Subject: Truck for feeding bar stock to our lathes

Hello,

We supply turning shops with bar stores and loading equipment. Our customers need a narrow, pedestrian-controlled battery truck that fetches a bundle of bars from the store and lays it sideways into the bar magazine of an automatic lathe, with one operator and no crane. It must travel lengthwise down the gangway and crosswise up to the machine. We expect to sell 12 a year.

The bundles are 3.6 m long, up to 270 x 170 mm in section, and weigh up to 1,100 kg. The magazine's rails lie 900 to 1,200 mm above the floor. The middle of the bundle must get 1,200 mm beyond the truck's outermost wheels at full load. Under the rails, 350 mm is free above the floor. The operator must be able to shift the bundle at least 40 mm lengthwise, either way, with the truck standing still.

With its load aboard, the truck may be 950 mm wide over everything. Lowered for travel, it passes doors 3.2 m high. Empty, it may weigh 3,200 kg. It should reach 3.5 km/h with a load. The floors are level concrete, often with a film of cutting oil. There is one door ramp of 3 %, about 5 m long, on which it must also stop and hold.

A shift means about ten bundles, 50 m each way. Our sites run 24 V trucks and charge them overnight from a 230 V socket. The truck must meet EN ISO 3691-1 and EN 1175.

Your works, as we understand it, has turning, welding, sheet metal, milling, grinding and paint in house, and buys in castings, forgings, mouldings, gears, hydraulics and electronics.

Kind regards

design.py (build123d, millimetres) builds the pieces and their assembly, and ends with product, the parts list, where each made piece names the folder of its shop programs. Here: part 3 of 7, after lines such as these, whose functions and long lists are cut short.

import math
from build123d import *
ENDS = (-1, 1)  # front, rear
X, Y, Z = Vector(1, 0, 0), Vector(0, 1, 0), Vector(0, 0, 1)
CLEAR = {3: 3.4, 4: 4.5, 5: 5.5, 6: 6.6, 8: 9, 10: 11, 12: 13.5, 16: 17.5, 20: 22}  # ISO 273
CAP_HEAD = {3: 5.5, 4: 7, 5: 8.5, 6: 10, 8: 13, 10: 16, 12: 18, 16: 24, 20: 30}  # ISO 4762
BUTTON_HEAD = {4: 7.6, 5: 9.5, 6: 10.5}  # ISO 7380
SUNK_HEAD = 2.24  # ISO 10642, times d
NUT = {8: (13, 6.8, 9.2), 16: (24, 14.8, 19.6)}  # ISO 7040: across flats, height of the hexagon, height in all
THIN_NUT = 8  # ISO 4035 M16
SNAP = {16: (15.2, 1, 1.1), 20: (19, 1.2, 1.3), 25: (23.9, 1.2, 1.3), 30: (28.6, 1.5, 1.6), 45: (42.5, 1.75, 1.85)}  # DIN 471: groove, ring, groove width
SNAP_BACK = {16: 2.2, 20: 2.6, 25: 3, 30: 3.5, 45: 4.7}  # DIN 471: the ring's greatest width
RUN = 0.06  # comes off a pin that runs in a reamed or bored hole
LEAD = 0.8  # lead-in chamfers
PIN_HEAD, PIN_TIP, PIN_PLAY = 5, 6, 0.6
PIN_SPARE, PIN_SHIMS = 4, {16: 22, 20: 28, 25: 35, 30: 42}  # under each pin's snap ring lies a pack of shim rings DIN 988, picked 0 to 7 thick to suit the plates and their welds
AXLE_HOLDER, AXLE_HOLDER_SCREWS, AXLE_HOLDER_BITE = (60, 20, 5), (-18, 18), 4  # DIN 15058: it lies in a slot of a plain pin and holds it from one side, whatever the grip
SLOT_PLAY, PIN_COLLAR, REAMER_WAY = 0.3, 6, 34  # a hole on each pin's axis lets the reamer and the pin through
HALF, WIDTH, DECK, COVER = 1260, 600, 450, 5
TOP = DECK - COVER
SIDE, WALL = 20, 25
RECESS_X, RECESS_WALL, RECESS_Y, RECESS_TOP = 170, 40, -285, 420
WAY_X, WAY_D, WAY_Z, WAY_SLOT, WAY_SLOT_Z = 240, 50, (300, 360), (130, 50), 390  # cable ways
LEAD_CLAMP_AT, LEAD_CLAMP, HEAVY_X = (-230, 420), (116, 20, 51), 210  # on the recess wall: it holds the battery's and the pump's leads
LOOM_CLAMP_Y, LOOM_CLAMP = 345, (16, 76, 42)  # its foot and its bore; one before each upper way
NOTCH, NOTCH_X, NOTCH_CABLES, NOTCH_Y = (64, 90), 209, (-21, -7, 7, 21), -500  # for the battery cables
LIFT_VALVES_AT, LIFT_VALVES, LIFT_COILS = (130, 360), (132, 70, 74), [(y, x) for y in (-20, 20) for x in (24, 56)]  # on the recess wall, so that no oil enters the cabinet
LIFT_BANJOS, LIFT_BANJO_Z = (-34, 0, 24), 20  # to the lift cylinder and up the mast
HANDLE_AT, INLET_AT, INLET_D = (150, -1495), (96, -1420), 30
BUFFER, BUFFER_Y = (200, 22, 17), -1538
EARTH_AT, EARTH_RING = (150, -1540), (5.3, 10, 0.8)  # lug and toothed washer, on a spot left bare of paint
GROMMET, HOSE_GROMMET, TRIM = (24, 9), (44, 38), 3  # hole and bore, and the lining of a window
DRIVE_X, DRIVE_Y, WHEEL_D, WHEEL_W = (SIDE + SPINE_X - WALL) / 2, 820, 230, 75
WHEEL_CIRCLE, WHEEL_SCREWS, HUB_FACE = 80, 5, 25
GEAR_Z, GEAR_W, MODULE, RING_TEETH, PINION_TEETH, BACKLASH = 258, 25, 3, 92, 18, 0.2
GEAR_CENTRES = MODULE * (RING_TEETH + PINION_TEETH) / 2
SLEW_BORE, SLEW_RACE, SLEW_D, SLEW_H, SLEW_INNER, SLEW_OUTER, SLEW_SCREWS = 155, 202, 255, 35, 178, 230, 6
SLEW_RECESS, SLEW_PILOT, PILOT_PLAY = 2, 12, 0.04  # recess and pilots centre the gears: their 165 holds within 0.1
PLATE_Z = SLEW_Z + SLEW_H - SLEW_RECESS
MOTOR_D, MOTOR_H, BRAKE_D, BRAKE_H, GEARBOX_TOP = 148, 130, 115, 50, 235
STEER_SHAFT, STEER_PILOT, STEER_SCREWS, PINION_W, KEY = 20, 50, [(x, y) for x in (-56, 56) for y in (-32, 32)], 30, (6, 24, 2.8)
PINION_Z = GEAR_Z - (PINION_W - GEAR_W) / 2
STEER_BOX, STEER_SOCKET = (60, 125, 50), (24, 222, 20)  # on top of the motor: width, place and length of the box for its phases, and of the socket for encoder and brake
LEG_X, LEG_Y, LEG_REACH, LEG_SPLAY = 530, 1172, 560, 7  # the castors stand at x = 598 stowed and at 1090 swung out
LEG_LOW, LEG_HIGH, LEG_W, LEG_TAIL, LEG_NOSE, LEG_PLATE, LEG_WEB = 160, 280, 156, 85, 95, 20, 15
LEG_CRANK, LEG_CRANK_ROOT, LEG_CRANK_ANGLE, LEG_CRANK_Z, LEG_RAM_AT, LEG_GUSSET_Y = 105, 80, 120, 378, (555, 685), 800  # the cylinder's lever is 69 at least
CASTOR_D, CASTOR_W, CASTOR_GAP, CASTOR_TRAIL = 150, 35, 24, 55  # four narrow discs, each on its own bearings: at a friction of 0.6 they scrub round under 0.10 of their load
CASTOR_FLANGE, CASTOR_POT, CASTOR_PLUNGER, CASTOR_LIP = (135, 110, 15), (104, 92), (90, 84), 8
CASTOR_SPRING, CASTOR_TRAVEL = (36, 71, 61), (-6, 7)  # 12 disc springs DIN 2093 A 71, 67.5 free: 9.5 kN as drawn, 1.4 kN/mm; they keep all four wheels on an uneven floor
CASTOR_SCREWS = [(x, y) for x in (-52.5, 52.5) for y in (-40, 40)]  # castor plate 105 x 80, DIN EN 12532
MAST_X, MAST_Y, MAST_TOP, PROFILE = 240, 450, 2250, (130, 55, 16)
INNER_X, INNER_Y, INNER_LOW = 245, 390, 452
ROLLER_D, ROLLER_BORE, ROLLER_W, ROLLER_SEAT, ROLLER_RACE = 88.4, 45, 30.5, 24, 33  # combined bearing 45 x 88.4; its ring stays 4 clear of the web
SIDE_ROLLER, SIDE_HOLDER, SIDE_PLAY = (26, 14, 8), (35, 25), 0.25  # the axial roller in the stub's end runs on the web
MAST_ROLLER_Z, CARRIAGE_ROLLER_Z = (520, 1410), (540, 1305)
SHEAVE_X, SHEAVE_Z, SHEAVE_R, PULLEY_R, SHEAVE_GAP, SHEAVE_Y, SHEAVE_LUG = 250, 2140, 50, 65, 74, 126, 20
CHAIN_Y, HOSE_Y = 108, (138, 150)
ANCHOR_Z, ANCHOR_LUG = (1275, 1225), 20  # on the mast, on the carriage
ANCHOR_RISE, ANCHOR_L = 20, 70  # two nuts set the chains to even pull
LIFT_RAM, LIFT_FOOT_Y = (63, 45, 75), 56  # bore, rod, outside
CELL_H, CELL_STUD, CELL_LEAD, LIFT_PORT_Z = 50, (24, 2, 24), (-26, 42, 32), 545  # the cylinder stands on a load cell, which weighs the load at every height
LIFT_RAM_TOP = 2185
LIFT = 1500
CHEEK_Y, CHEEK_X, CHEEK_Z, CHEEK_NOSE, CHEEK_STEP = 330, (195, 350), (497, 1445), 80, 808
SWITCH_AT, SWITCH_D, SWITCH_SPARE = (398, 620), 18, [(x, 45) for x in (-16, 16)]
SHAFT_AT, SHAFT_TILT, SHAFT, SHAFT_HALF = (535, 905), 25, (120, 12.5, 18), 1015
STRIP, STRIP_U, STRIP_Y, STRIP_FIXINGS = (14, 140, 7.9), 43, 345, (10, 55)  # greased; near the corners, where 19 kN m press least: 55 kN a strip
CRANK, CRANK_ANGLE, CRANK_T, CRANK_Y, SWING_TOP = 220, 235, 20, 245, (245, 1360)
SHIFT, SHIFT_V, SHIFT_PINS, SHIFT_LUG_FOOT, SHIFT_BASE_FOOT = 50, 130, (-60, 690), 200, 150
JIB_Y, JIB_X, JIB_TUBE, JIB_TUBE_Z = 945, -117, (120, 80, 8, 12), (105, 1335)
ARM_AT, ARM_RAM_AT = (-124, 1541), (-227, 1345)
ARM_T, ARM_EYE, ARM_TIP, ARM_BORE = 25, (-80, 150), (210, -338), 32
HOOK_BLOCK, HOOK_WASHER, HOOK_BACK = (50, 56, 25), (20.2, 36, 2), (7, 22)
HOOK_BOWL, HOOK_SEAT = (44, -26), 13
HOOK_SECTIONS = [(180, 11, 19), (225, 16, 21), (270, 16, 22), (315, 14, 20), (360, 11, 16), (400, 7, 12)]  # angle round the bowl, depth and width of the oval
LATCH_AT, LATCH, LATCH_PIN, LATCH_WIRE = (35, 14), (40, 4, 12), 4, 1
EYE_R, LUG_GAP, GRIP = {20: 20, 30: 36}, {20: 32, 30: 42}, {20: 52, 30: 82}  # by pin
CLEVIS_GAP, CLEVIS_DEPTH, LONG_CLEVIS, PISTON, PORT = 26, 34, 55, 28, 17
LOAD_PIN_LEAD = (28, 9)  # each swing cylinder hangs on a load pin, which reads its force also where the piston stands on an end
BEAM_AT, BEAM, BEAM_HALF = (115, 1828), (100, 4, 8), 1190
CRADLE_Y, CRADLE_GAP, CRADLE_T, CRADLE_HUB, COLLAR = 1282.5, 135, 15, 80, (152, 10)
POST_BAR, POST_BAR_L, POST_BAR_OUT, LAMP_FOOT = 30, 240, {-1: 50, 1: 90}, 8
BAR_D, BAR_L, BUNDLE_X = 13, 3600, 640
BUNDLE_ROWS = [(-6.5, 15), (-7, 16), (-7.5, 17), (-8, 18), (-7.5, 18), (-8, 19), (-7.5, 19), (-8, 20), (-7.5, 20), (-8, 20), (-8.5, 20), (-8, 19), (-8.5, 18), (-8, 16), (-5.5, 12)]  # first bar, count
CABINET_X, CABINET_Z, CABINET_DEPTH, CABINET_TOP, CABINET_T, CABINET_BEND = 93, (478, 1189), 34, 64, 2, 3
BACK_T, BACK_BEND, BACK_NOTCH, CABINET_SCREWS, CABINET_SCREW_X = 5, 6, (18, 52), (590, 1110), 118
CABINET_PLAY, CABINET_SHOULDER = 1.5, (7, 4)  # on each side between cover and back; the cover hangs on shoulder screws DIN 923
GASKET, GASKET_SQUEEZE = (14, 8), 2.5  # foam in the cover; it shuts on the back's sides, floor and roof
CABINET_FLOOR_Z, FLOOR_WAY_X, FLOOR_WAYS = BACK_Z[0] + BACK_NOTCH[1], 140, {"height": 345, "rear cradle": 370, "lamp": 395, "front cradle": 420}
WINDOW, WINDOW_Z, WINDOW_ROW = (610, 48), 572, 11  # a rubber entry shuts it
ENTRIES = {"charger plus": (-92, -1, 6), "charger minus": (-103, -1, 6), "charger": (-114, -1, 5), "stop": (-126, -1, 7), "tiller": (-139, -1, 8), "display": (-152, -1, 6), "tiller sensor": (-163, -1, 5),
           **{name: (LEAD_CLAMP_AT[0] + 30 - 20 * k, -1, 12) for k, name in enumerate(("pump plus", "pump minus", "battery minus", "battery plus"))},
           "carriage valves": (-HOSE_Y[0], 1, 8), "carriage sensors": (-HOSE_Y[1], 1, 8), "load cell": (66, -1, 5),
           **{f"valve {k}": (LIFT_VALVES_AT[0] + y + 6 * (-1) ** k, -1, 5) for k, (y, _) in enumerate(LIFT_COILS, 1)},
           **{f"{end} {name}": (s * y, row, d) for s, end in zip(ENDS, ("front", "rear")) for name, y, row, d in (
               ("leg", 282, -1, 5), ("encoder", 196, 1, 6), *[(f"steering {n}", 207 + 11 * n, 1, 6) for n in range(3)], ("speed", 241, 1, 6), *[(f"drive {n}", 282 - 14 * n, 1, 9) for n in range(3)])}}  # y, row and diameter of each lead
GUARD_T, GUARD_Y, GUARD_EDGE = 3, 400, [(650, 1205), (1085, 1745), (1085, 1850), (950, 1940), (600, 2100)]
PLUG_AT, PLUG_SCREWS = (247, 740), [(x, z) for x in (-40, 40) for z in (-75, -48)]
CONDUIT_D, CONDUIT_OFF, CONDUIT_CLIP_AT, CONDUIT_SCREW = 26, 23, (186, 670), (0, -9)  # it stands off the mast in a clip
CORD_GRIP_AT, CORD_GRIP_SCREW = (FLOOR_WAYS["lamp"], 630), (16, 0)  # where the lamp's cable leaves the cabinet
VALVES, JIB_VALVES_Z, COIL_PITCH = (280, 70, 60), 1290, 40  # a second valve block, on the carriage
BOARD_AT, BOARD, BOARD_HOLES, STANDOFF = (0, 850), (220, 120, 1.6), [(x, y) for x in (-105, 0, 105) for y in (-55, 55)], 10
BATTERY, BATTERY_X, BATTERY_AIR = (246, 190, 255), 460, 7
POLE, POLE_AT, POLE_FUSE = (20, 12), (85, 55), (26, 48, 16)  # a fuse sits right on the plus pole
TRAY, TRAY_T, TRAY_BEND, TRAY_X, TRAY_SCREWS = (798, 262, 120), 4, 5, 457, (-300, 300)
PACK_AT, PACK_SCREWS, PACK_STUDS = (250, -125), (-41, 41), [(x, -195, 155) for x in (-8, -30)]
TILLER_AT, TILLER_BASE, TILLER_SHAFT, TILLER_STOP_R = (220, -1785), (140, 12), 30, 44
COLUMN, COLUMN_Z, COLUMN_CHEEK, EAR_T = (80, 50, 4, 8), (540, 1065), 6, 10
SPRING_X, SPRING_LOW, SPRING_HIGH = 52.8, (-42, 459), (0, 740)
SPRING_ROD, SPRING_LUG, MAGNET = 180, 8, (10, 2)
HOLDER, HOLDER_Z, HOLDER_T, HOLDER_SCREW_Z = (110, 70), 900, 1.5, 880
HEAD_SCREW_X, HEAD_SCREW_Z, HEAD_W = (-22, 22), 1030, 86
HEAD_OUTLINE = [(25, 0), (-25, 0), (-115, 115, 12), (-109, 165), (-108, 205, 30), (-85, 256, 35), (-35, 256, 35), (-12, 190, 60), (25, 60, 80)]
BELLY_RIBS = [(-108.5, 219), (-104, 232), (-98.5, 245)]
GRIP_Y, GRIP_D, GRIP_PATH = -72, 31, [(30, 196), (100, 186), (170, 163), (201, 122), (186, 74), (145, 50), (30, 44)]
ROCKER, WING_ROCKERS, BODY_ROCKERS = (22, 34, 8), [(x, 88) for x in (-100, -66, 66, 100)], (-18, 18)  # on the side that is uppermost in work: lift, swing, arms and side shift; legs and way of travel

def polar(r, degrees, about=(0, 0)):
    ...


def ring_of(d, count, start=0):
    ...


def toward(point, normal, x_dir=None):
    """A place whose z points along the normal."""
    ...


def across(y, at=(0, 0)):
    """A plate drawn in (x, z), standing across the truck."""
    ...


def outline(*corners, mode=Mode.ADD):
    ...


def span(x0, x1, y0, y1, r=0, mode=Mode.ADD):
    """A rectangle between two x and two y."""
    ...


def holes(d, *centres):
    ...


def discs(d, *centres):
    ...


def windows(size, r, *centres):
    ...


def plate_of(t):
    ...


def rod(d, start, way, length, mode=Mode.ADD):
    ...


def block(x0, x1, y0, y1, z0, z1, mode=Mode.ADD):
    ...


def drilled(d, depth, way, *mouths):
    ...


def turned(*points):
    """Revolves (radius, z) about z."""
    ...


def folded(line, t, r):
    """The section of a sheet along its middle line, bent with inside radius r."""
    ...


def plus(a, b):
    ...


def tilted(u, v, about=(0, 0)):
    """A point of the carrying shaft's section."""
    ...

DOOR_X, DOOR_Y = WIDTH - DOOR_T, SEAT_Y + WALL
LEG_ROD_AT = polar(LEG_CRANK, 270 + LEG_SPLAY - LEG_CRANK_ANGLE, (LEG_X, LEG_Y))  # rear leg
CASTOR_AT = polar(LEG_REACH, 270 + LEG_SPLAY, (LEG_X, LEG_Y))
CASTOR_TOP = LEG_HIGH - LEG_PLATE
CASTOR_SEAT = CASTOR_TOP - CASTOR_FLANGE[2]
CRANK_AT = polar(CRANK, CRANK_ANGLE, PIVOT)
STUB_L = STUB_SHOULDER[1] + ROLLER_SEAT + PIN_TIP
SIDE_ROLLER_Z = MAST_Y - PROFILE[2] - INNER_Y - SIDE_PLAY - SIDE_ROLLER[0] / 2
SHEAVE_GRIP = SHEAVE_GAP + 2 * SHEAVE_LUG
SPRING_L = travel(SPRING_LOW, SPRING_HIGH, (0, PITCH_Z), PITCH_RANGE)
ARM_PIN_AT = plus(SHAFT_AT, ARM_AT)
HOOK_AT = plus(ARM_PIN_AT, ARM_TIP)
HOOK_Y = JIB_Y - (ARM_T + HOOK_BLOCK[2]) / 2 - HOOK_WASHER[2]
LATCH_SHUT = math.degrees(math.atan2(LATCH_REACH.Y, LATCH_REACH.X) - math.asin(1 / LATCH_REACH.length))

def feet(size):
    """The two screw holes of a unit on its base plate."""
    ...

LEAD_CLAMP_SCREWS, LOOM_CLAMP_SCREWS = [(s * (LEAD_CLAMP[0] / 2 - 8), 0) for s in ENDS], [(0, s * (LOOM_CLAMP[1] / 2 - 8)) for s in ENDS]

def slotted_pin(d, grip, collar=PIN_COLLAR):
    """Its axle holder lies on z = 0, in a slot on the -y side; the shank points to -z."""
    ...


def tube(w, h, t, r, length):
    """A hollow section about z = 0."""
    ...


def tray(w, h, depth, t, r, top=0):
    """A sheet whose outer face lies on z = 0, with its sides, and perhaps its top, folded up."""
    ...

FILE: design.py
def make_tiller_column():
    mid = sum(COLUMN_Z) / 2
    with BuildPart() as body:
        tube(*COLUMN, COLUMN_Z[1] - COLUMN_Z[0])
        drilled(CLEAR[6], COLUMN[2], -Y, *[(x, COLUMN[1] / 2, HEAD_SCREW_Z - mid) for x in HEAD_SCREW_X])
        for s in ENDS:
            drilled(4, COLUMN[2], X * -s, (s * COLUMN[0] / 2, -10, HOLDER_SCREW_Z - mid))
    return body.part


def make_holder():
    with BuildPart() as sheet:
        tray(COLUMN[0] + 2 * HOLDER_T, HOLDER[0], HOLDER[1] + 25, HOLDER_T, 2, HOLDER[1] - 1)
        for s in ENDS:
            drilled(CLEAR[4], HOLDER_T, X * -s, (s * (COLUMN[0] / 2 + HOLDER_T), HOLDER_SCREW_Z - HOLDER_Z, HOLDER[1] + COLUMN[1] / 2 - 10))
    return sheet.part


# ---- Bought: standard parts ----

def socket(d, top, depth):
    with BuildPart(mode=Mode.PRIVATE) as key:
        with BuildSketch(Plane.XY.offset(top)):
            RegularPolygon(0.4 * d, 6, major_radius=False)
        extrude(amount=-depth)
    return key.part


def make_cap_screw(d, length):
    r, head = d / 2, CAP_HEAD[d] / 2
    with BuildPart() as screw:
        turned((0, d), (head - d / 10, d), (head, 0.9 * d), (head, 0), (r, 0), (r, 0.5 - length), (r - 0.5, -length), (0, -length))
        add(socket(d, d, 0.55 * d), mode=Mode.SUBTRACT)
    return screw.part


def make_button_screw(d, length):
    r, head = d / 2, BUTTON_HEAD[d] / 2
    with BuildPart() as screw:
        turned((0, 0.55 * d), (0.42 * head, 0.55 * d), (0.9 * head, 0.22 * d), (head, 0.08 * d), (head, 0), (r, 0), (r, 0.5 - length), (r - 0.5, -length), (0, -length))
        add(socket(0.75 * d, 0.55 * d, 0.35 * d), mode=Mode.SUBTRACT)
    return screw.part


def make_sunk_screw(d, length):
    r, head = d / 2, SUNK_HEAD * d / 2
    with BuildPart() as screw:
        turned((0, 0), (head, 0), (r, r - head), (r, d / 10 - length), (r - d / 10, -length), (0, -length))
        add(socket(0.8 * d, 0, 0.44 * d), mode=Mode.SUBTRACT)
    return screw.part


def make_nut(d, thin=False):
    flats, hexagon, height = NUT[d]
    with BuildPart() as nut:
        with BuildSketch():
            RegularPolygon(flats / 2, 6, major_radius=False)
            holes(d, (0, 0))
        extrude(amount=THIN_NUT if thin else hexagon)
        if not thin:
            turned((d / 2, hexagon), (0.47 * flats, hexagon), (0.4 * flats, height), (d / 2, height))  # holds the nylon ring
    return nut.part


def make_grease_nipple():
    with BuildPart() as nipple:
        with BuildSketch():
            RegularPolygon(3.5, 6, major_radius=False)
        extrude(amount=3)
        turned((0, -5), (3, -5), (3, 3), (2.2, 5), (3.2, 7.5), (2, 10), (0, 10))
    return nipple.part


def make_magnet():
    with BuildPart() as disc:
        rod(MAGNET[0], (0, 0, 0), Z, MAGNET[1])
    return disc.part


def make_washer(bore, d, t):
    with BuildPart() as washer:
        turned((bore / 2, 0), (d / 2, 0), (d / 2, t), (bore / 2, t))
    return washer.part


def make_snap_ring(d):
    groove, t, _ = SNAP[d]
    with BuildPart() as ring:
        with BuildSketch():
            discs(groove + 1.5 * SNAP_BACK[d], (-SNAP_BACK[d] / 4, 0))
            holes(groove, (0, 0))
            span(0, d, -1.5, 1.5, mode=Mode.SUBTRACT)
        extrude(amount=t)
    return ring.part


def make_axle_holder():
    with BuildPart() as plate:
        with BuildSketch():
            Rectangle(*AXLE_HOLDER[:2])
            holes(CLEAR[8], *[(x, 0) for x in AXLE_HOLDER_SCREWS])
        extrude(amount=AXLE_HOLDER[2])
    return plate.part


def make_cabinet_screw():
    """DIN 923 M5; its shoulder stands on z = 0."""
    r, length = CABINET_SHOULDER[0] / 2, CABINET_SHOULDER[1]
    with BuildPart() as screw:
        turned((0, -7), (2, -7), (2.5, -6.5), (2.5, 0), (r, 0), (r, length), (5.5, length), (5.5, length + 2.7, 0.8), (0, length + 2.7))
        block(-6, 6, -0.6, 0.6, length + 1.4, length + 3, Mode.SUBTRACT)
    return screw.part


def make_spring_pin(d, length):
    """ISO 8752, as it sits in its hole."""
    r, bore = d / 2 + 0.02, 0.3 * d
    with BuildPart() as roll:
        turned((bore, 0), (r - 1, 0), (r, 1), (r, length - 1), (r - 1, length), (bore, length))
        block(-0.4, 0.4, 0, d, 0, length, Mode.SUBTRACT)
    return roll.part


def make_threaded_rod(d, length):
    with BuildPart() as stud:
        rod(d, (0, 0, 0), -Z, length)
    return stud.part


def make_standoff():
    with BuildPart() as post:
        with BuildSketch():
            RegularPolygon(2.75, 6, major_radius=False)
        extrude(amount=STANDOFF)
        rod(3, (0, 0, 0), -Z, 6)
        drilled(3, 6, -Z, (0, 0, STANDOFF))
    return post.part


# ---- Bought: running gear ----

def make_gearbox():
    """About the steering axis, on the floor."""
    r, inner, outer = WHEEL_D / 2, HUB_FACE + 18, 115
    with BuildPart() as case:
        with BuildSketch(Plane.YZ.offset(inner)):
            outline((-72, r - 72, 62), (72, r - 72, 62), (62, GEARBOX_TOP), (-62, GEARBOX_TOP))
        extrude(amount=outer - inner)
        rod(SLEW_RACE, (0, 0, GEAR_Z), -Z, GEAR_Z - GEARBOX_TOP)
        rod(SLEW_BORE - PILOT_PLAY, (0, 0, GEAR_Z), Z, GEAR_W + SLEW_PILOT)  # pilot for the ring gear and the slewing ring
        drilled(MOTOR_D + 0.1, GEAR_W + SLEW_PILOT, Z, (0, 0, GEAR_Z))
        rod(84, (outer, 0, r), X, 6)  # bearing cover
        rod(20, (outer, 0, WHEEL_D - 30), X, 6)  # oil plug
        drilled(50.1, 60, X, (inner, 0, r))
        drilled(8, 18, -Z, *[(x, y, GEAR_Z) for x, y in ring_of(SLEW_INNER, SLEW_SCREWS)])
    return case.part


def make_wheel_hub():
    with BuildPart() as hub:
        turned((0, HUB_FACE - 13), (24, HUB_FACE - 13), (25, HUB_FACE - 12), (25, HUB_FACE), (56, HUB_FACE), (56, HUB_FACE + 17.8), (25, HUB_FACE + 17.8), (25, HUB_FACE + 77), (0, HUB_FACE + 77))
        drilled(12, 17.8, Z, *[(x, y, HUB_FACE) for x, y in ring_of(WHEEL_CIRCLE, WHEEL_SCREWS)])
    return hub.part


def make_drive_motor():
    with BuildPart() as motor:
        with BuildSketch():
            Circle(MOTOR_D / 2)
            with PolarLocations(MOTOR_D / 2, 18):
                Rectangle(12, 9, mode=Mode.SUBTRACT)  # cooling ribs
        extrude(amount=MOTOR_H - 14)
        rod(MOTOR_D, (0, 0, MOTOR_H), -Z, 14)
        for y in (-22, 0, 22):
            rod(8, (66, y, MOTOR_H), Z, 14)  # U, V, W
    return motor.part


def make_drive_brake():
    """Two brakes on one shaft, each with its own disc, springs and coil."""
    r, stage = BRAKE_D / 2, BRAKE_H / 2
    with BuildPart() as brake:
        turned((0, 0), *[corner for z in (0, stage) for corner in ((r, z), (r, z + 4), (48, z + 4), (48, z + 9), (r, z + 9))], (r, BRAKE_H - 3), (r - 3, BRAKE_H), (20, BRAKE_H), (20, BRAKE_H - 6), (0, BRAKE_H - 6))
    return brake.part


def make_drive_wheel():
    r, w = WHEEL_D / 2, WHEEL_W / 2
    with BuildPart() as wheel:
        turned((25.05, HUB_FACE - 15), (80, HUB_FACE - 15, 8), (86, -w), (r, -w, 8), (r, w, 8), (88, w), (84, HUB_FACE), (25.05, HUB_FACE))
        drilled(CLEAR[12], 15, -Z, *[(x, y, HUB_FACE) for x, y in ring_of(WHEEL_CIRCLE, WHEEL_SCREWS)])
    return wheel.part


def make_slew_inner():
    race = SLEW_RACE / 2 - 0.05
    with BuildPart() as ring:
        turned((SLEW_BORE / 2, LEAD), (SLEW_BORE / 2 + LEAD, 0), (race, 0), (race, 12), (race + 4, 17), (race, 22), (race, SLEW_H - 3), (SLEW_BORE / 2, SLEW_H - 3))
        drilled(CLEAR[8], SLEW_H, Z, *[(x, y, 0) for x, y in ring_of(SLEW_INNER, SLEW_SCREWS)])
    return ring.part


def make_slew_outer():
    race = SLEW_RACE / 2
    with BuildPart() as ring:
        turned((race, 3), (SLEW_D / 2, 3), (SLEW_D / 2, SLEW_H - LEAD), (SLEW_D / 2 - LEAD, SLEW_H), (race, SLEW_H), (race, 22), (race + 4, 17), (race, 12))
        drilled(10, 22, -Z, *[(x, y, SLEW_H) for x, y in ring_of(SLEW_OUTER, SLEW_SCREWS)])
    return ring.part


def make_steering_motor():
    """Its flange stands on z = 0, its motor lies along +y."""
    with BuildPart() as case:
        with BuildSketch():
            RectangleRounded(132, 88, 8)
            holes(CLEAR[8], *STEER_SCREWS)
        extrude(amount=10)
        with BuildSketch(Plane.XY.offset(10)):
            RectangleRounded(88, 88, 14)
        extrude(amount=78)
        rod(STEER_PILOT - PILOT_PLAY, (0, 0, 0), -Z, 8)
        rod(68, (0, 44, 50), Y, 50)  # planetary stages
        rod(80, (0, 94, 50), Y, 115)  # motor
        rod(60, (0, 209, 50), Y, 26)  # brake and encoder
        for wide, y, length in (STEER_BOX, STEER_SOCKET):
            block(-wide / 2, wide / 2, y - length / 2, y + length / 2, 70, 98)
        drilled(STEER_SHAFT + 5.1, 50, Z, (0, 0, -8))
    return case.part


def make_steering_shaft():
    r, shoulder = STEER_SHAFT / 2 - 0.01, PINION_Z + PINION_W - PLATE_Z - WALL
    end = shoulder - PINION_W + 0.5
    with BuildPart() as shaft:
        turned((0, 41.9), (r + 2.5, 41.9), (r + 2.5, shoulder), (r, shoulder), (r, end + 1), (r - 1, end), (0, end))
        block(0, r + 2.5, 0.02 - KEY[0] / 2, KEY[0] / 2 - 0.02, shoulder - 3, shoulder - 3 - KEY[1])  # key, DIN 6885
        drilled(8, 19, Z, (0, 0, end))
    return shaft.part


def make_castor_pot():
    """About the swivel, on the floor. The plunger's travel ends at its flange and at its lip."""
    outside, low = CASTOR_POT[0] / 2, CASTOR_TOP - CASTOR_POT[1]
    bore, lip = [d / 2 + 0.05 for d in CASTOR_PLUNGER]
    with BuildPart() as pot:
        with BuildSketch(Plane.XY.offset(CASTOR_SEAT)):
            RectangleRounded(*CASTOR_FLANGE[:2], 12)
            holes(12, *CASTOR_SCREWS)
        extrude(amount=CASTOR_FLANGE[2])
        turned((lip, low), (outside, low), (outside, CASTOR_SEAT), (bore, CASTOR_SEAT), (bore, low + CASTOR_LIP), (lip, low + CASTOR_LIP))
    return pot.part

def make_castor_plunger():
    """A cup round the springs, with the swivel's bearing in its foot."""
    (head, neck), inside = [d / 2 for d in CASTOR_PLUNGER], CASTOR_SPRING[1] / 2 + 0.5
    shoulder, top, floor = CASTOR_TOP - CASTOR_POT[1] + CASTOR_LIP - CASTOR_TRAVEL[0], CASTOR_SEAT - CASTOR_TRAVEL[1], CASTOR_SEAT - CASTOR_SPRING[2]
    with BuildPart() as cup:
        turned((20.05, LEG_LOW), (neck, LEG_LOW), (neck, shoulder), (head, shoulder), (head, top), (inside, top), (inside, floor), (0, floor), (0, floor - 6), (20.05, floor - 6))
    return cup.part


def make_castor_fork():
    top, axle_z = LEG_LOW - 0.1, CASTOR_D / 2
    with BuildPart() as fork:
        with BuildSketch(Plane.XZ):
            outline((-42, top - 7), (CASTOR_TRAIL - 32, axle_z - 32, 26), (CASTOR_TRAIL + 36, axle_z - 32, 28), (44, top - 7))
            holes(30.1, (CASTOR_TRAIL, axle_z))
        plate_of(CASTOR_GAP - 4)
        rod(96, (0, 0, top), -Z, 7)  # thrust race
        rod(40, (0, 0, top), Z, 17)
    return fork.part


def make_castor_wheels():
    r, inner = CASTOR_D / 2, CASTOR_GAP / 2
    split, outer = inner + CASTOR_W, inner + 2 * CASTOR_W + 1
    half = [(15, inner - 1.8), (28, inner - 1.8), (28, inner), (r, inner, 2), (r, split, 2), (28, split), (28, split + 1), (r, split + 1, 2), (r, outer, 2),
            (r - 14, outer), (r - 18, outer - 8), (24, outer - 8), (24, outer - 1), (0, outer - 1)]
    with BuildPart() as wheels:
        turned(*half, *[(p[0], -p[1], *p[2:]) for p in half[::-1]])
    return wheels.part


# ---- Bought: load hooks, about the block's pin ----

def make_load_hook():
    """Forged, with an oval saddle that is kind to a textile sling; its latch hangs in a fork at the top."""
    side, (back, wide), (x, y) = HOOK_BLOCK[0] / 2, HOOK_BACK, LATCH_AT
    with BuildPart() as hook:
        for angle, depth, width in HOOK_SECTIONS:
            with BuildSketch(Plane((*polar(HOOK_SEAT + depth / 2, angle, HOOK_BOWL), 0), x_dir=(*polar(1, angle), 0), z_dir=(*polar(1, angle + 90), 0))):
                Ellipse(depth / 2, width / 2)
        loft()
        with BuildSketch():
            outline((side, 4 - HOOK_BLOCK[1]), (side + back, 8 - HOOK_BLOCK[1], 4), (side + back, y - 10), (x + 6, y - 6, 4), (x + 6, y + 7, 6), (side, y + 7))
        plate_of(wide + 1)
        block(0, side, -HOOK_BLOCK[1], side, -wide, wide, Mode.SUBTRACT)
        block(x - 6, x + 7, y - 11, y + 8, -LATCH[2] / 2 - 0.2, LATCH[2] / 2 + 0.2, Mode.SUBTRACT)
        rod(LATCH_PIN, (x, y, -wide / 2), Z, wide)
    return hook.part


def make_hook_latch():
    """About its pin. Its tip lies under the hook's, so that it gives only inward."""
    length, t, width = LATCH
    with BuildPart() as latch:
        with BuildSketch():
            outline((0, 1 - t), (length, 1 - t), (length, 1), (length - 6, 1), (14, 7, 20), (0, 4))
            Circle(5)
            holes(LATCH_PIN + 0.1, (0, 0))
        plate_of(width)
        block(-6, 9, -6, 4, -3, 3, Mode.SUBTRACT)  # room for the spring
    return latch.part


def latch_spring_tips():
    """One leg presses on the hook's back, the other under the latch."""
    return Vector(HOOK_BLOCK[0] / 2 + HOOK_BACK[0] + 0.3, LATCH_AT[1] - 16, -2), Vector(16, -3.8, 2).rotate(Axis.Z, LATCH_SHUT) + Vector(LATCH_AT)


def make_latch_spring():
    r = LATCH_PIN / 2 + 0.2
    with BuildPart() as spring:
        with BuildSketch():
            discs(2 * (r + LATCH_WIRE), LATCH_AT)
            holes(2 * r, LATCH_AT)
        plate_of(5.2)
        for angle, tip in zip((-20, LATCH_SHUT - 90), latch_spring_tips()):
            root = Vector(*polar(r + LATCH_WIRE / 2, angle, LATCH_AT), tip.Z)
            rod(0.9 * LATCH_WIRE, root, tip - root, (tip - root).length)
    return spring.part


# ---- Bought: mast and hydraulics ----

def make_roller_inner():
    with BuildPart() as ring:
        turned((ROLLER_BORE / 2, 0), (ROLLER_RACE - 0.03, 0), (ROLLER_RACE - 0.03, ROLLER_SEAT), (ROLLER_BORE / 2, ROLLER_SEAT))
    return ring.part


def make_roller_outer():
    with BuildPart() as ring:
        turned((ROLLER_RACE, 0.5), (ROLLER_D / 2, 0.5, 1), (ROLLER_D / 2, ROLLER_W, 3), (ROLLER_RACE - 3, ROLLER_W), (ROLLER_RACE - 3, ROLLER_SEAT + 0.1), (ROLLER_RACE, ROLLER_SEAT + 0.1))
    return ring.part


def make_side_holder():
    """About the side roller, whose pin lies along x; z points to the web."""
    (d, wide, pin_d), r, top = SIDE_ROLLER, SIDE_HOLDER[0] / 2 + 0.015, STUB_L - SIDE_ROLLER_Z
    low = top - SIDE_HOLDER[1]
    with BuildPart() as holder:
        turned((0, low), (r - LEAD, low), (r, low + LEAD), (r, top), (0, top))
        block(-wide / 2 - 0.2, wide / 2 + 0.2, -d / 2 - 0.5, d / 2 + 0.5, -d / 2 - 0.5, top, Mode.SUBTRACT)
        rod(pin_d, (-wide / 2 - 1, 0, 0), X, wide + 2)
    return holder.part


def make_side_roller():
    r, z, bore = SIDE_ROLLER[0] / 2, SIDE_ROLLER[1] / 2, (SIDE_ROLLER[2] + RUN) / 2
    with BuildPart() as roller:
        turned((bore, -z), (r, -z, 1), (r, z, 1), (bore, z))
    return roller.part


def make_sheave_inner():
    w = SHEAVE_GAP / 2 - 0.5
    with BuildPart() as ring:
        turned((15, -w), (22, -w), (22, w), (15, w))
    return ring.part


def grooved(r, middle):
    """Half of the sheave's width, with a groove 26 wide whose floor has radius r."""
    z, w = middle - SHEAVE_Y, SHEAVE_GAP / 4 - 1
    with BuildPart() as wheel:
        turned((22.03, z - w), (r + 11, z - w), (r + 11, z - 14), (r, z - 13), (r, z + 13), (r + 11, z + 14), (r + 11, z + w), (22.03, z + w))
    return wheel.part


def make_sheave():
    return grooved(SHEAVE_R - 7.5, CHAIN_Y)


def make_hose_pulley():
    """It turns by itself beside the chain's sheave."""
    return grooved(PULLEY_R - 5, sum(HOSE_Y) / 2)


def make_chain_anchor():
    with BuildPart() as bolt:
        block(-12, 12, -15, 15, 0, 46)
        block(-12, 12, -7.5, 7.5, 20, 46, Mode.SUBTRACT)
        rod(16, (0, 0, 0), -Z, ANCHOR_L)
    return bolt.part


def make_slide_strip():
    with BuildPart() as strip:
        with BuildSketch():
            Rectangle(*STRIP[:2])
            holes(5, *[(0, y) for y in STRIP_FIXINGS])
        extrude(amount=STRIP[2])
        chamfer(strip.edges().group_by(Axis.Z)[-1].filter_by(Axis.X), 1.5)
    return strip.part


def make_lift_barrel():
    bore, d, outside = LIFT_RAM
    top = LIFT_RAM_TOP - TOP - CELL_H
    low = top - 40 - LIFT / 2 - PISTON
    with BuildPart() as barrel:
        turned((0, 0), (outside / 2, 0), (outside / 2, top - 2), (outside / 2 - 2, top), (d / 2 + 0.05, top), (d / 2 + 0.05, top - 40), (bore / 2, top - 40), (bore / 2, low), (0, low))
        drilled(CELL_STUD[0], CELL_STUD[2] + 4, Z, (0, 0, 0))
        rod(26, (0, 0, LIFT_PORT_Z - TOP - CELL_H), Y, outside / 2 + 12)  # G3/8 port with the hose-burst valve
    return barrel.part


def make_load_cell():
    r = LIFT_RAM[2] / 2
    with BuildPart() as cell:
        with BuildSketch():
            RectangleRounded(2 * r + 5, 2 * LIFT_FOOT_Y + 28, 12)
            holes(CLEAR[10], *[(0, s * LIFT_FOOT_Y) for s in ENDS])
        extrude(amount=14)
        turned((0, 14), (r, 14), (r, CELL_H - 6), (r - 10, CELL_H - 6), (r - 10, CELL_H), (0, CELL_H))
        rod(CELL_STUD[0], (0, 0, CELL_H), Z, CELL_STUD[2])
        rod(12, CELL_LEAD, -Y, CELL_LEAD[1])  # keyed socket
    return cell.part


def make_load_pin():
    """The axle holder keeps its measuring direction along the cylinder; its lead leaves over the holder."""
    with BuildPart() as body:
        add(slotted_pin(30, GRIP[30], PIN_COLLAR + 2))
        rod(7, (0, 0, LOAD_PIN_LEAD[1]), -Y, LOAD_PIN_LEAD[0])
    return body.part


def make_lift_rod():
    bore, d, _ = LIFT_RAM
    low = LIFT_RAM_TOP - 40 - LIFT / 2 - PISTON - MAST_TOP + WALL
    with BuildPart() as ram:
        turned((0, 0), (d / 2 - 1, 0), (d / 2, -1), (d / 2, low + PISTON), (bore / 2 - 0.05, low + PISTON), (bore / 2 - 0.05, low), (0, low))
        drilled(12, 26, -Z, (0, 0, 0))
    return ram.part


def bore_floor(ram):
    return EYE_R[ram[3]] + 19


def port_heights(ram, lengths):
    return bore_floor(ram) + 12, bore_floor(ram) + PISTON + lengths[1] - lengths[0] + 6


def make_barrel(ram, lengths):
    """Its base pin lies along y at the origin; it points up z, with its two ports on -x."""
    bore, d, outside, eye, length = ram
    low = bore_floor(ram)
    high = low + PISTON + lengths[1] - lengths[0]
    with BuildPart() as barrel:
        turned((0, low - 9), (outside / 2 - 2, low - 9), (outside / 2, low - 7), (outside / 2, length - 2), (outside / 2 - 2, length), (d / 2 + 0.05, length), (d / 2 + 0.05, high), (bore / 2, high), (bore / 2, low), (0, low))
        with BuildSketch(Plane.XZ):
            Circle(EYE_R[eye])
            span(-0.7 * EYE_R[eye], 0.7 * EYE_R[eye], 0, low - 9)
            holes(eye, (0, 0))
        plate_of(LUG_GAP[eye] - 1)
        for z in port_heights(ram, lengths):
            rod(20, (-bore / 2 - 1, 0, z), -X, (outside - bore) / 2 - 1 + PORT)  # G1/4 with a banjo
    return barrel.part


def make_piston_rod(ram, lengths, clevis=CLEVIS_DEPTH):
    """Its pin lies along y at the origin; the piston lies down z."""
    bore, d, _, eye, _ = ram
    r, low = EYE_R[eye], bore_floor(ram) - lengths[0]
    neck = clevis + 10 if clevis else r + 14
    with BuildPart() as ram_rod:
        with BuildSketch(Plane.XZ):
            Circle(r)
            span(-0.7 * r, 0.7 * r, -neck, 0)
            holes(eye, (0, 0))
        plate_of(GRIP[eye] if clevis else LUG_GAP[eye] - 1)
        if clevis:
            block(-r, r, -CLEVIS_GAP / 2, CLEVIS_GAP / 2, -clevis, r, Mode.SUBTRACT)
        turned((0, -neck), (d / 2, -neck), (d / 2, low + PISTON), (bore / 2 - 0.05, low + PISTON), (bore / 2 - 0.05, low), (0, low))
    return ram_rod.part


def make_pack_manifold():
    """About its two feet, on the floor; the motor lies toward -y."""
    with BuildPart() as body:
        block(-66, 66, -35, 35, 0, 150)
        rod(24, (0, 0, 150), Z, 8)  # check valve
        rod(22, (48, 0, 150), Z, 14)  # relief valve
        drilled(10, 18, Z, *[(x, 0, 0) for x in PACK_SCREWS])
    return body.part


def make_pack_motor():
    with BuildPart() as motor:
        rod(126, (0, -35, 78), -Y, 205)
        rod(112, (0, -240, 78), -Y, 16)
        for stud in PACK_STUDS:
            rod(10, stud, -Z, 30)
    return motor.part


def make_pack_pump():
    with BuildPart() as pump:
        block(-34, 34, 35, 105, 40, 118)
        rod(16, (0, 105, 60), Y, 200)
        rod(62, (0, 305, 14), Z, 24)  # suction filter
        rod(18, (0, 305, 38), Z, 32)
    return pump.part


def make_pack_tank():
    with BuildPart() as tank:
        with BuildSketch(Plane.XZ.offset(-35)):
            span(-70, 70, 2, 172, 18)
        extrude(amount=-450)
        with BuildSketch(Plane.XZ.offset(-35)):
            span(-62, 62, 8, 146, 10)
        extrude(amount=-4, mode=Mode.SUBTRACT)
        with BuildSketch(Plane.XZ.offset(-39)):
            span(-67, 67, 5, 169, 15)
        extrude(amount=-443, mode=Mode.SUBTRACT)
        rod(40, (30, 330, 172), Z, 10)  # breather
    return tank.part


# ---- Bought: electrics ----

def make_battery():
    with BuildPart() as cell:
        with BuildSketch():
            RectangleRounded(*BATTERY[:2], 8)
        extrude(amount=BATTERY[2])
        chamfer(cell.edges().group_by(Axis.Z)[0], 4)
        for s in ENDS:
            rod(POLE[0], (s * POLE_AT[0], s * POLE_AT[1], BATTERY[2]), Z, POLE[1])  # screw terminal under its insulating cap
        drilled(8, POLE[1], Z, (*POLE_AT, BATTERY[2]))
    return cell.part


def make_battery_fuse():
    """About the pole; the lead leaves its far end, at -y."""
    wide, length, high = POLE_FUSE
    with BuildPart() as fuse:
        with BuildSketch():
            span(-wide / 2, wide / 2, -length, wide / 2, 4)
            holes(CLEAR[8], (0, 0))
        extrude(amount=high)
        drilled(CAP_HEAD[8] + 2, high - 6, -Z, (0, 0, high))
    return fuse.part


def make_battery_foam(w, h):
    with BuildPart() as pad:
        with BuildSketch():
            RectangleRounded(w, h, TRAY_BEND + 1)
        plate_of(BATTERY_AIR)
    return pad.part


def stud_row(size, count):
    return [((k / (count - 1) - 0.5) * (size[0] - 52), 14 - size[1] / 2) for k in range(count)]


def coil_row(count):
    return [(k - (count - 1) / 2) * COIL_PITCH for k in range(count)]


def make_unit(size, way=-1, studs=0, coils=0, signals=True):
    """A controller or the like on a base plate, whose underside is z = 0."""
    w, h, depth = size
    low = depth - (12 if studs else 0)
    with BuildPart() as unit:
        with BuildSketch():
            RectangleRounded(w, h, 5)
            holes(CLEAR[5], *feet(size))
        extrude(amount=way * 5)
        with BuildSketch(Plane.XY.offset(way * 5)):
            RectangleRounded(w - 32, h - 4, 6)
        extrude(amount=way * (low - 5))
        for x, y in stud_row(size, studs):
            rod(12, (x, y, way * low), Z * way, 12)
        for x in coil_row(coils):
            rod(32, (x, h / 2 - 2, way * (depth / 2 + 4)), Y, 55)
        if signals and not coils:
            block(-w / 8, w / 8, 2 - h / 2, -h / 2 - 8, way * 8, way * 24)  # keyed signal socket
    return unit.part


def make_valve_block():
    _, h, depth = LIFT_VALVES
    with BuildPart() as unit:
        add(make_unit(LIFT_VALVES, way=1, signals=False))
        for y, x in LIFT_COILS:
            rod(30, (y, h / 2 - 2, x), Y, 55)
        for y in LIFT_BANJOS:
            rod(18, (y, LIFT_BANJO_Z, depth), Z, 16)
    return unit.part


def make_lead_clamp():
    """Its foot's underside is z = 0; the leads run along y."""
    length, wide, high = LEAD_CLAMP
    with BuildPart() as clamp:
        with BuildSketch():
            RectangleRounded(length, wide, 3)
            holes(CLEAR[5], *LEAD_CLAMP_SCREWS)
        extrude(amount=5)
        block(16 - length / 2, length / 2 - 16, -wide / 2, wide / 2, 5, high)
        drilled(12, wide, Y, *[(y - LEAD_CLAMP_AT[0], -wide / 2, HEAVY_X - RECESS_X) for y, _, d in ENTRIES.values() if d == 12])
    return clamp.part


def make_loom_clamp():
    """Its foot's underside is z = 0; the loom runs along x."""
    (wide, length, bore), out = LOOM_CLAMP, WAY_X - RECESS_X
    with BuildPart() as clamp:
        with BuildSketch():
            RectangleRounded(wide, length, 3)
            holes(CLEAR[5], *LOOM_CLAMP_SCREWS)
        extrude(amount=5)
        with BuildSketch(Plane.YZ):
            discs(bore + 6, (0, out))
            span(-5, 5, 5, out)
            holes(bore, (0, out))
        plate_of(wide)
    return clamp.part


def make_battery_plug():
    """In (x, z); its foot lies on z = 0."""
    with BuildPart() as plug:
        with BuildSketch():
            span(-48, 48, -84, -40, 4)
            holes(CLEAR[6], *PLUG_SCREWS)
        extrude(amount=5)
        with BuildSketch():
            outline((-32, -82), (32, -82), (32, 5), (38, 20), (38, 80, 6), (-38, 80, 6), (-38, 20), (-32, 5))
        extrude(amount=36)
        with BuildSketch(Plane.XY.offset(11)):
            outline((-34, 79), (38, 79), (50, 134, 14), (-32, 136, 14))
            outline((-25, 80), (30, 80), (40, 126, 8), (-24, 128, 8), mode=Mode.SUBTRACT)
        extrude(amount=14)  # pull handle
    return plug.part


def make_conduit_clip():
    """Its foot lies on y = 0."""
    with BuildPart() as clip:
        with BuildSketch():
            discs(CONDUIT_D + 3, (0, -CONDUIT_OFF))
            span(-3, 3, -CONDUIT_OFF, 0)
            holes(CONDUIT_D, (0, -CONDUIT_OFF))
        extrude(amount=8)
        block(-7, 7, -2, 0, CONDUIT_SCREW[1] - 7, 8)
        drilled(CLEAR[5], 2, -Y, spot(CONDUIT_SCREW, 0))
    return clip.part


def make_switch(height, barrel=0):
    """It senses at its top, or at the end of a barrel under its foot."""
    with BuildPart() as switch:
        with BuildSketch():
            RectangleRounded(58, 20, 4)
            holes(CLEAR[5], (-22, 0), (22, 0))
        extrude(amount=4)
        block(-16, 16, -13, 13, 0, height)
        if barrel:
            rod(SWITCH_D, (0, 0, 0), -Z, barrel)
    return switch.part


def make_tiller_sensor():
    with BuildPart() as sensor:
        turned((25, 0), (40, 0), (40, -5), (27, -5), (27, -34), (0, -34), (0, -21), (25, -21))
        drilled(CLEAR[5], 5, -Z, (-32, 0, 0), (32, 0, 0))
    return sensor.part


def make_stop_button():
    with BuildPart() as button:
        turned((0, -24), (11, -24), (11, 0), (15, 0), (15, 16), (12, 16), (12, 24), (25, 28), (26, 42, 5), (0, 45))
    return button.part


def make_stop_contacts():
    with BuildPart() as contacts:
        rod(34, (0, 0, 0), -Z, 62)
        drilled(22, 22, -Z, (0, 0, 0))
    return contacts.part


def make_display():
    with BuildPart() as dial:
        turned((0, -45), (26, -45), (26, 0), (31, 0), (31, 5, 2), (25, 7), (24, 4), (0, 4))
    return dial.part


def make_mains_inlet():
    r = INLET_D / 2
    with BuildPart() as inlet:
        turned((0, -32), (r - 3, -32), (r - 3, -20), (r, -20), (r, 0), (r + 5, 0), (r + 3, 4), (0, 6))
    return inlet.part


def make_ring_lug():
    """DIN 46234; its crimped barrel points along +y."""
    bore, d, t = EARTH_RING
    with BuildPart() as lug:
        with BuildSketch():
            Circle(d / 2)
            span(-2, 2, 0, 10)
            holes(bore, (0, 0))
        extrude(amount=t)
        rod(4.5, (0, 8, 2), Y, 7)
    return lug.part


def make_cord_grip():
    """Its foot's underside is z = 0; the cable runs along y."""
    with BuildPart() as grip:
        with BuildSketch():
            with Locations((CORD_GRIP_SCREW[0] / 2, 0)):
                RectangleRounded(CORD_GRIP_SCREW[0] + 16, 16, 3)
            holes(CLEAR[5], CORD_GRIP_SCREW)
        extrude(amount=-5)
        block(-7, 7, -6, 6, -5, -14)
        drilled(5.2, 16, Y, (0, -8, -8))
    return grip.part


def make_grommet(size, t):
    r, bore = size[0] / 2 + 0.1, size[1] / 2
    with BuildPart() as ring:
        turned((bore, 3), (r + 3, 3), (r + 3, 0), (r, 0), (r, -t), (r + 1, -t), (r - 1, -t - 3), (bore, -t - 3))
    return ring.part


def make_window_grommet(size, r, t):
    """It lines a window in a plate whose faces are z = 0 and z = -t."""
    with BuildPart() as ring:
        for grow, top, depth in ((TRIM, 2, 2), (0.1, 0, t), (1, -t, 2)):
            with BuildSketch(Plane.XY.offset(top)):
                RectangleRounded(size[0] + 2 * grow, size[1] + 2 * grow, r + grow)
                windows((size[0] - 2 * TRIM, size[1] - 2 * TRIM), r - TRIM, (0, 0))
            extrude(amount=-depth)
    return ring.part


def make_cable_entry():
    """It shuts the cabinet's window, and grips each lead in a hole of its own."""
    with BuildPart() as entry:
        for grow, top, depth in ((TRIM, 2, 2), (0.1, 0, BACK_T), (1, -BACK_T, 2)):
            with BuildSketch(Plane.XY.offset(top)):
                RectangleRounded(WINDOW[0] + 2 * grow, WINDOW[1] + 2 * grow, 20 + grow)
            extrude(amount=-depth)
        for y, row, d in ENTRIES.values():
            drilled(d, BACK_T + 4, -Z, (y, row * WINDOW_ROW, 2))
    return entry.part


def make_blanking_plug():
    r = REAMER_WAY / 2 + 0.1
    with BuildPart() as plug:
        turned((0, 1.5), (r, 1.5), (r + 2, 0), (r, 0), (r, -10), (r - 1, -12), (r - 2, -12), (r - 2, 0), (0, 0))
    return plug.part


def make_cabinet_gasket():
    """In (y, z), as it is before the cover is shut."""
    half, low, high = MAST_Y + CABINET_PLAY - CABINET_BEND, CABINET_FLOOR_Z + (BACK_T - GASKET[0]) / 2, CABINET_Z[1] - CABINET_T - CABINET_BEND
    with BuildPart() as gasket:
        with BuildSketch():
            span(-half, half, low, high)
            span(GASKET[0] - half, half - GASKET[0], low + GASKET[0], high - GASKET[0], mode=Mode.SUBTRACT)
        extrude(amount=GASKET[1])
    return gasket.part


def make_deck_grommet():
    """It fills the front cover's notch, whose mouth is y = 0, and grips the four battery cables."""
    with BuildPart() as entry:
        for grow, top, depth in ((TRIM, 2, 2), (0.1, 0, COVER), (1, -COVER, 3)):
            with BuildSketch(Plane.XY.offset(top)):
                x, y = NOTCH[0] / 2 + grow, NOTCH[1] / 2 + grow
                outline((-x, 0), (-x, -y, 15 + grow), (x, -y, 15 + grow), (x, 0))
                holes(12, *[(x, NOTCH_Y + DOOR_Y + 2) for x in NOTCH_CABLES])
            extrude(amount=-depth)
    return entry.part


def make_lid_handle():
    with BuildPart() as handle:
        with BuildSketch():
            span(-30, 30, 0, 20, 3)
            holes(CLEAR[5], (-22, 10), (22, 10))
        extrude(amount=2)
        block(-12, 12, -30, 16, 0, 12)
        rod(8, (-16, -10, 6), X, 110)
        block(-9, 9, -30, -25, -14, 0)
    return handle.part


def make_lid_buffer():
    with BuildPart() as strip:
        with BuildSketch(Plane.YZ):
            outline((-BUFFER[1] / 2, 0), (BUFFER[1] / 2, 0), (BUFFER[1] / 2, BUFFER[2], 6), (-BUFFER[1] / 2, BUFFER[2], 6))
        extrude(amount=BUFFER[0])
    return strip.part


def make_lamp():
    with BuildPart() as lamp:
        block(-POST_BAR / 2, POST_BAR / 2, -POST_BAR / 2, POST_BAR / 2 + 1, 0, LAMP_FOOT)
        drilled(CLEAR[8], LAMP_FOOT, Z, (0, 0, 0))
        with BuildSketch(Plane.XZ.offset(-POST_BAR / 2)):
            discs(86, (0, 36))
        extrude(amount=-55)
        fillet(lamp.edges().filter_by(GeomType.CIRCLE).filter_by(lambda e: e.radius > 40).sort_by(Axis.Y)[-1], 10)
    return lamp.part


def make_edge_trim():
    """In (y, z), over the guard's slanted edges."""
    with BuildPart() as trim:
        extrude(Plane.XY.offset(-GUARD_T / 2 - 2.5) * folded(GUARD_EDGE, 12, 1), amount=GUARD_T + 5)
        with BuildSketch():
            outline(*GUARD_EDGE, (GUARD_Y, GUARD_EDGE[-1][1]), (GUARD_Y, GUARD_EDGE[0][1]))
        extrude(amount=GUARD_T / 2 - 0.05, both=True, mode=Mode.SUBTRACT)
    return trim.part


# ---- Bought: tiller head and gas spring ----

def make_tiller_head():
    """z = 0 is the top of the column."""
    w, h = COLUMN[0] / 2 - COLUMN[2] - 0.2, COLUMN[1] / 2 - COLUMN[2]
    with BuildPart() as head:
        with BuildSketch(Plane.YZ):
            outline(*HEAD_OUTLINE)
        plate_of(HEAD_W)
        for s in ENDS:
            path = Edge.make_spline([Vector(s * x, GRIP_Y, z) for x, z in GRIP_PATH], [X * s, X * -s])
            add(Solid.sweep(Face(Wire.make_circle(GRIP_D / 2, Plane(path @ 0, z_dir=path % 0))), path))
            with BuildSketch(Plane.XZ.offset(-GRIP_Y)):
                outline((s * 30, 44), (s * 145, 50), (s * 178, 72), (s * 60, 140, 20), (s * 30, 175))
            plate_of(GRIP_D - 5)
        with BuildSketch():
            span(-w, w, 0.4 - h, h, COLUMN[3] - COLUMN[2] + 1)
        extrude(amount=-55)
        drilled(6, 12, -Y, *[(x, h, HEAD_SCREW_Z - COLUMN_Z[1]) for x in HEAD_SCREW_X])
    return head.part


def make_belly_button():
    with BuildPart() as button:
        with BuildSketch(Plane.YZ):
            outline((-115, 200, 3), (-92, 266, 42), (-42, 268, 6), (-42, 240), (-100, 200))
            outline(*HEAD_OUTLINE, mode=Mode.SUBTRACT)
        plate_of(HEAD_W - 14)
        drilled(4, HEAD_W - 34, X, *[(17 - HEAD_W / 2, y, z) for y, z in BELLY_RIBS])
    return button.part


def make_horn_bar():
    with BuildPart() as bar:
        with BuildSketch(Plane.YZ):
            outline((-119, 166, 3), (-117, 190, 3), (-100, 190), (-100, 166))
            outline(*HEAD_OUTLINE, mode=Mode.SUBTRACT)
        plate_of(HEAD_W)
    return bar.part


def butterfly(s):
    """About the grip, in (y, z); its two ears flare outward, to s."""
    with BuildPart() as wings:
        with BuildSketch():
            outline((-52, 6, 5), (-26, -30, 16), (26, -30, 20), (34, 14, 10), (26, 62, 6), (12, 60, 5), (0, 27, 14), (-48, 22, 5))
            holes(GRIP_D + 9, (0, -1))
        plate_of(30)
        with BuildSketch(Plane.XY.offset(s * 15)):
            outline((29, 42, 3), (26, 61, 5), (12, 59, 5), (7, 44, 3))
            outline((-51, 7, 4), (-33, 9, 3), (-33, 23, 3), (-47, 21, 4))
        extrude(amount=s * 15, taper=6)
    return wings.part


def make_butterfly_switch():
    return butterfly(-1)


def make_right_butterfly_switch():
    return butterfly(1)


def make_rocker():
    """Sprung to its middle, and proportional both ways."""
    wide, length, high = ROCKER
    with BuildPart() as key:
        with BuildSketch(Plane.YZ):
            outline((-length / 2, 0), (length / 2, 0), (length / 2, high, 2), (0, high / 2, 30), (-length / 2, high, 2))
        plate_of(wide)
    return key.part


def make_switch_pad():
    with BuildPart() as pad:
        with BuildSketch():
            RectangleRounded(92, GRIP_D - 9, 5)
        extrude(amount=4)
    return pad.part


def make_key_switch():
    with BuildPart() as lock:
        turned((0, 0), (7, 0), (7, 9), (0, 9))
        block(-0.8, 0.8, -4, 4, 3, 9, Mode.SUBTRACT)
    return lock.part


def make_key_bezel():
    with BuildPart() as bezel:
        turned((7, 0), (15, 0), (14, 7, 2), (7, 7))
    return bezel.part


def make_spring_tube():
    """Hangs from its eye, whose axis is y."""
    with BuildPart() as body:
        turned((0, -20), (11, -20), (11, -135), (5.03, -135), (5.03, SPRING_ROD - SPRING_L[0] + 1), (0, SPRING_ROD - SPRING_L[0] + 1))
        with BuildSketch(Plane.XZ):
            Circle(7.5)
            span(-4, 4, -20, 0)
            holes(8.1, (0, 0))
        plate_of(8)
    return body.part


def make_spring_rod():
    with BuildPart() as body:
        rod(10, (0, 0, 14), Z, SPRING_ROD - 14)
        with BuildSketch(Plane.XZ):
            Circle(7.5)
            span(-4, 4, 0, 14)
            holes(8.1, (0, 0))
        plate_of(8)
    return body.part


def make_shoulder_screw():
    with BuildPart() as screw:
        turned((0, 0.5 - SPRING_LUG), (3, 0.5 - SPRING_LUG), (3, 0), (4, 0), (4, 9.2), (6.5, 9.2), (6.5, 13.5), (0, 13.5))
        add(socket(5, 13.5, 3), mode=Mode.SUBTRACT)
    return screw.part


def make_bundle():
    """Bars in rows, lying along z; the lowest row rests on y = 0."""
    rise = BAR_D * math.sin(math.radians(60))
    bars = [Vector((first + k) * BAR_D, BAR_D / 2 + row * rise) for row, (first, count) in enumerate(BUNDLE_ROWS) for k in range(count)]
    middle = sum(bars, Vector()) / len(bars)
    outer = sorted((bar for bar in bars if sum((bar - other).length < 1.1 * BAR_D for other in bars) < 7), key=lambda bar: math.atan2(bar.Y - middle.Y, bar.X - middle.X))
    notch = lambda a, b: (a + b) / 2 + (b - a).cross(Z).normalized() * 2.5
    arcs = [Edge.make_three_point_arc(notch(a, b), b + (c - a).cross(Z).normalized() * BAR_D / 2, notch(b, c)) for a, b, c in zip(outer[-1:] + outer, outer, outer[1:] + outer[:1])]
    with BuildPart() as bundle:
        extrude(Pos(0, 0, -BAR_L / 2) * Face(Wire(arcs)), amount=BAR_L - 4, dir=Z)
        add(Compound([Solid.make_cylinder(BAR_D / 2 - 1.2, 4, Plane(bar + Z * (BAR_L / 2 - 4))) for bar in bars]), clean=False)  # the bars' ends
    return bundle.part


# ---- Places ----

def spot(at, y):
    """The point (x, z) at y."""
    return Vector(at[0], y, at[1])


def flat(x=0, y=0, z=0, s=1):
    """A level plate; for the front end it is turned over."""
    return Location((x, y, z), (0 if s > 0 else 180, 0, 0))


def on_leg(s, z=0):
    return toward((LEG_X, s * LEG_Y, z), Z, (CASTOR_AT[0] - LEG_X, s * (CASTOR_AT[1] - LEG_Y), 0))


def on_drive(s, z=0):
    return Location((DRIVE_X, s * DRIVE_Y, z))


def on_pinion(s, z):
    return Location((DRIVE_X, s * (DRIVE_Y + GEAR_CENTRES), z), (0, 0, 0 if s > 0 else 180))


def on_wheel(s):
    return toward((DRIVE_X, s * DRIVE_Y, WHEEL_D / 2), X, Y)


def on_shaft(y):
    """x and y are those of the shaft's tilted section, z points to the front."""
    return across(y, SHAFT_AT) * Rot(0, 0, -SHAFT_TILT)


def on_jib(s, at=(0, 0), y=0):
    return across(s * JIB_Y + y, plus(SHAFT_AT, at))


def on_liner(s, x, z, turn):
    """z points out of a liner's face."""
    return Location((BEAM_AT[0] + x, s * CRADLE_Y, BEAM_AT[1] + z), (0, -turn, 0))


def on_tiller(x=0, y=0, z=0):
    return Vector(TILLER_AT[0] + x, TILLER_AT[1] + y, z)


def aimed(base, eye, pin_axis, at):
    """A cylinder's barrel or rod."""
    way = (eye - base).normalized()
    return toward(at, way, pin_axis.cross(way))


def ring_on(place, d, grip):
    return place * Pos(0, 0, -grip - PIN_SPARE - PIN_PLAY - 0.05 - SNAP[d][1])


def shims_on(place, grip):
    return place * Pos(0, 0, -grip - PIN_SPARE - PIN_PLAY / 2)


def held(centre, out, grip, side):
    """A slotted pin through a pair of lugs; its axle holder lies on the outer one, on the side given."""
    return toward(centre + out * grip / 2, out, out.cross(side))


if __name__ == "__main__":
    U, V = spot(tilted(1, 0), 0), spot(tilted(0, 1), 0)
    leg_rams = [(Vector(LEG_RAM_AT[0], s * LEG_RAM_AT[1], LEG_CRANK_Z), Vector(LEG_ROD_AT[0], s * LEG_ROD_AT[1], LEG_CRANK_Z), Z * -s) for s in ENDS]
    swing_rams = [(spot(SWING_TOP, s * CRANK_Y), spot(CRANK_AT, s * CRANK_Y), Y) for s in ENDS]
    arm_rams = [(spot(plus(SHAFT_AT, ARM_RAM_AT), s * JIB_Y), spot(plus(ARM_PIN_AT, ARM_EYE), s * JIB_Y), Y) for s in ENDS]

    shift_ram = (*[spot(tilted(0, SHIFT_V, SHAFT_AT), y) for y in SHIFT_PINS], -U)
    gas_spring = (on_tiller(SPRING_X, *SPRING_LOW), on_tiller(SPRING_X, *SPRING_HIGH), X)
    hooks = [spot(HOOK_AT, s * HOOK_Y) for s in ENDS]
    horns = [toward(hook, Y * -side, X * side) for hook in hooks for side in ENDS]
    sheaves = [Vector(SHEAVE_X, s * SHEAVE_Y, SHEAVE_Z) for s in ENDS]
    anchors = [Vector(SHEAVE_X + side * SHEAVE_R, s * CHAIN_Y, z) for side, z in zip(ENDS, ANCHOR_Z) for s in ENDS]
    stubs = [toward((x, s * y, z), Y * s, X) for x, y, heights in ((MAST_X, INNER_Y, MAST_ROLLER_Z), (INNER_X, CHEEK_Y, CARRIAGE_ROLLER_Z)) for s in ENDS for z in heights]
    small_pins = [toward(centre + out * GRIP[20] / 2, out) for centre, out in [*[(ram[1], Z) for ram in leg_rams], *[(ram[k], -Y) for k in (0, 1) for ram in arm_rams], *[(spot(HOOK_AT, s * (JIB_Y + HOOK_Y) / 2), Y * -s) for s in ENDS]]]
    large_pin = toward(shift_ram[1] + U * GRIP[30] / 2, U)
    leg_pins = [held(ram[0], -Z, GRIP[20], Y * -s) for ram, s in zip(leg_rams, ENDS)]
    load_pins = [held(ram[0], Y * -s, GRIP[30], X) for ram, s in zip(swing_rams, ENDS)]
    lug_pins = [*[held(ram[1], Y * -s, GRIP[30], spot(polar(1, CRANK_ANGLE + 180), 0)) for ram, s in zip(swing_rams, ENDS)], held(shift_ram[0], U, GRIP[30], -V)]
    sheave_pins = [held(centre, Y * -s, SHEAVE_GRIP, X) for centre, s in zip(sheaves, ENDS)]
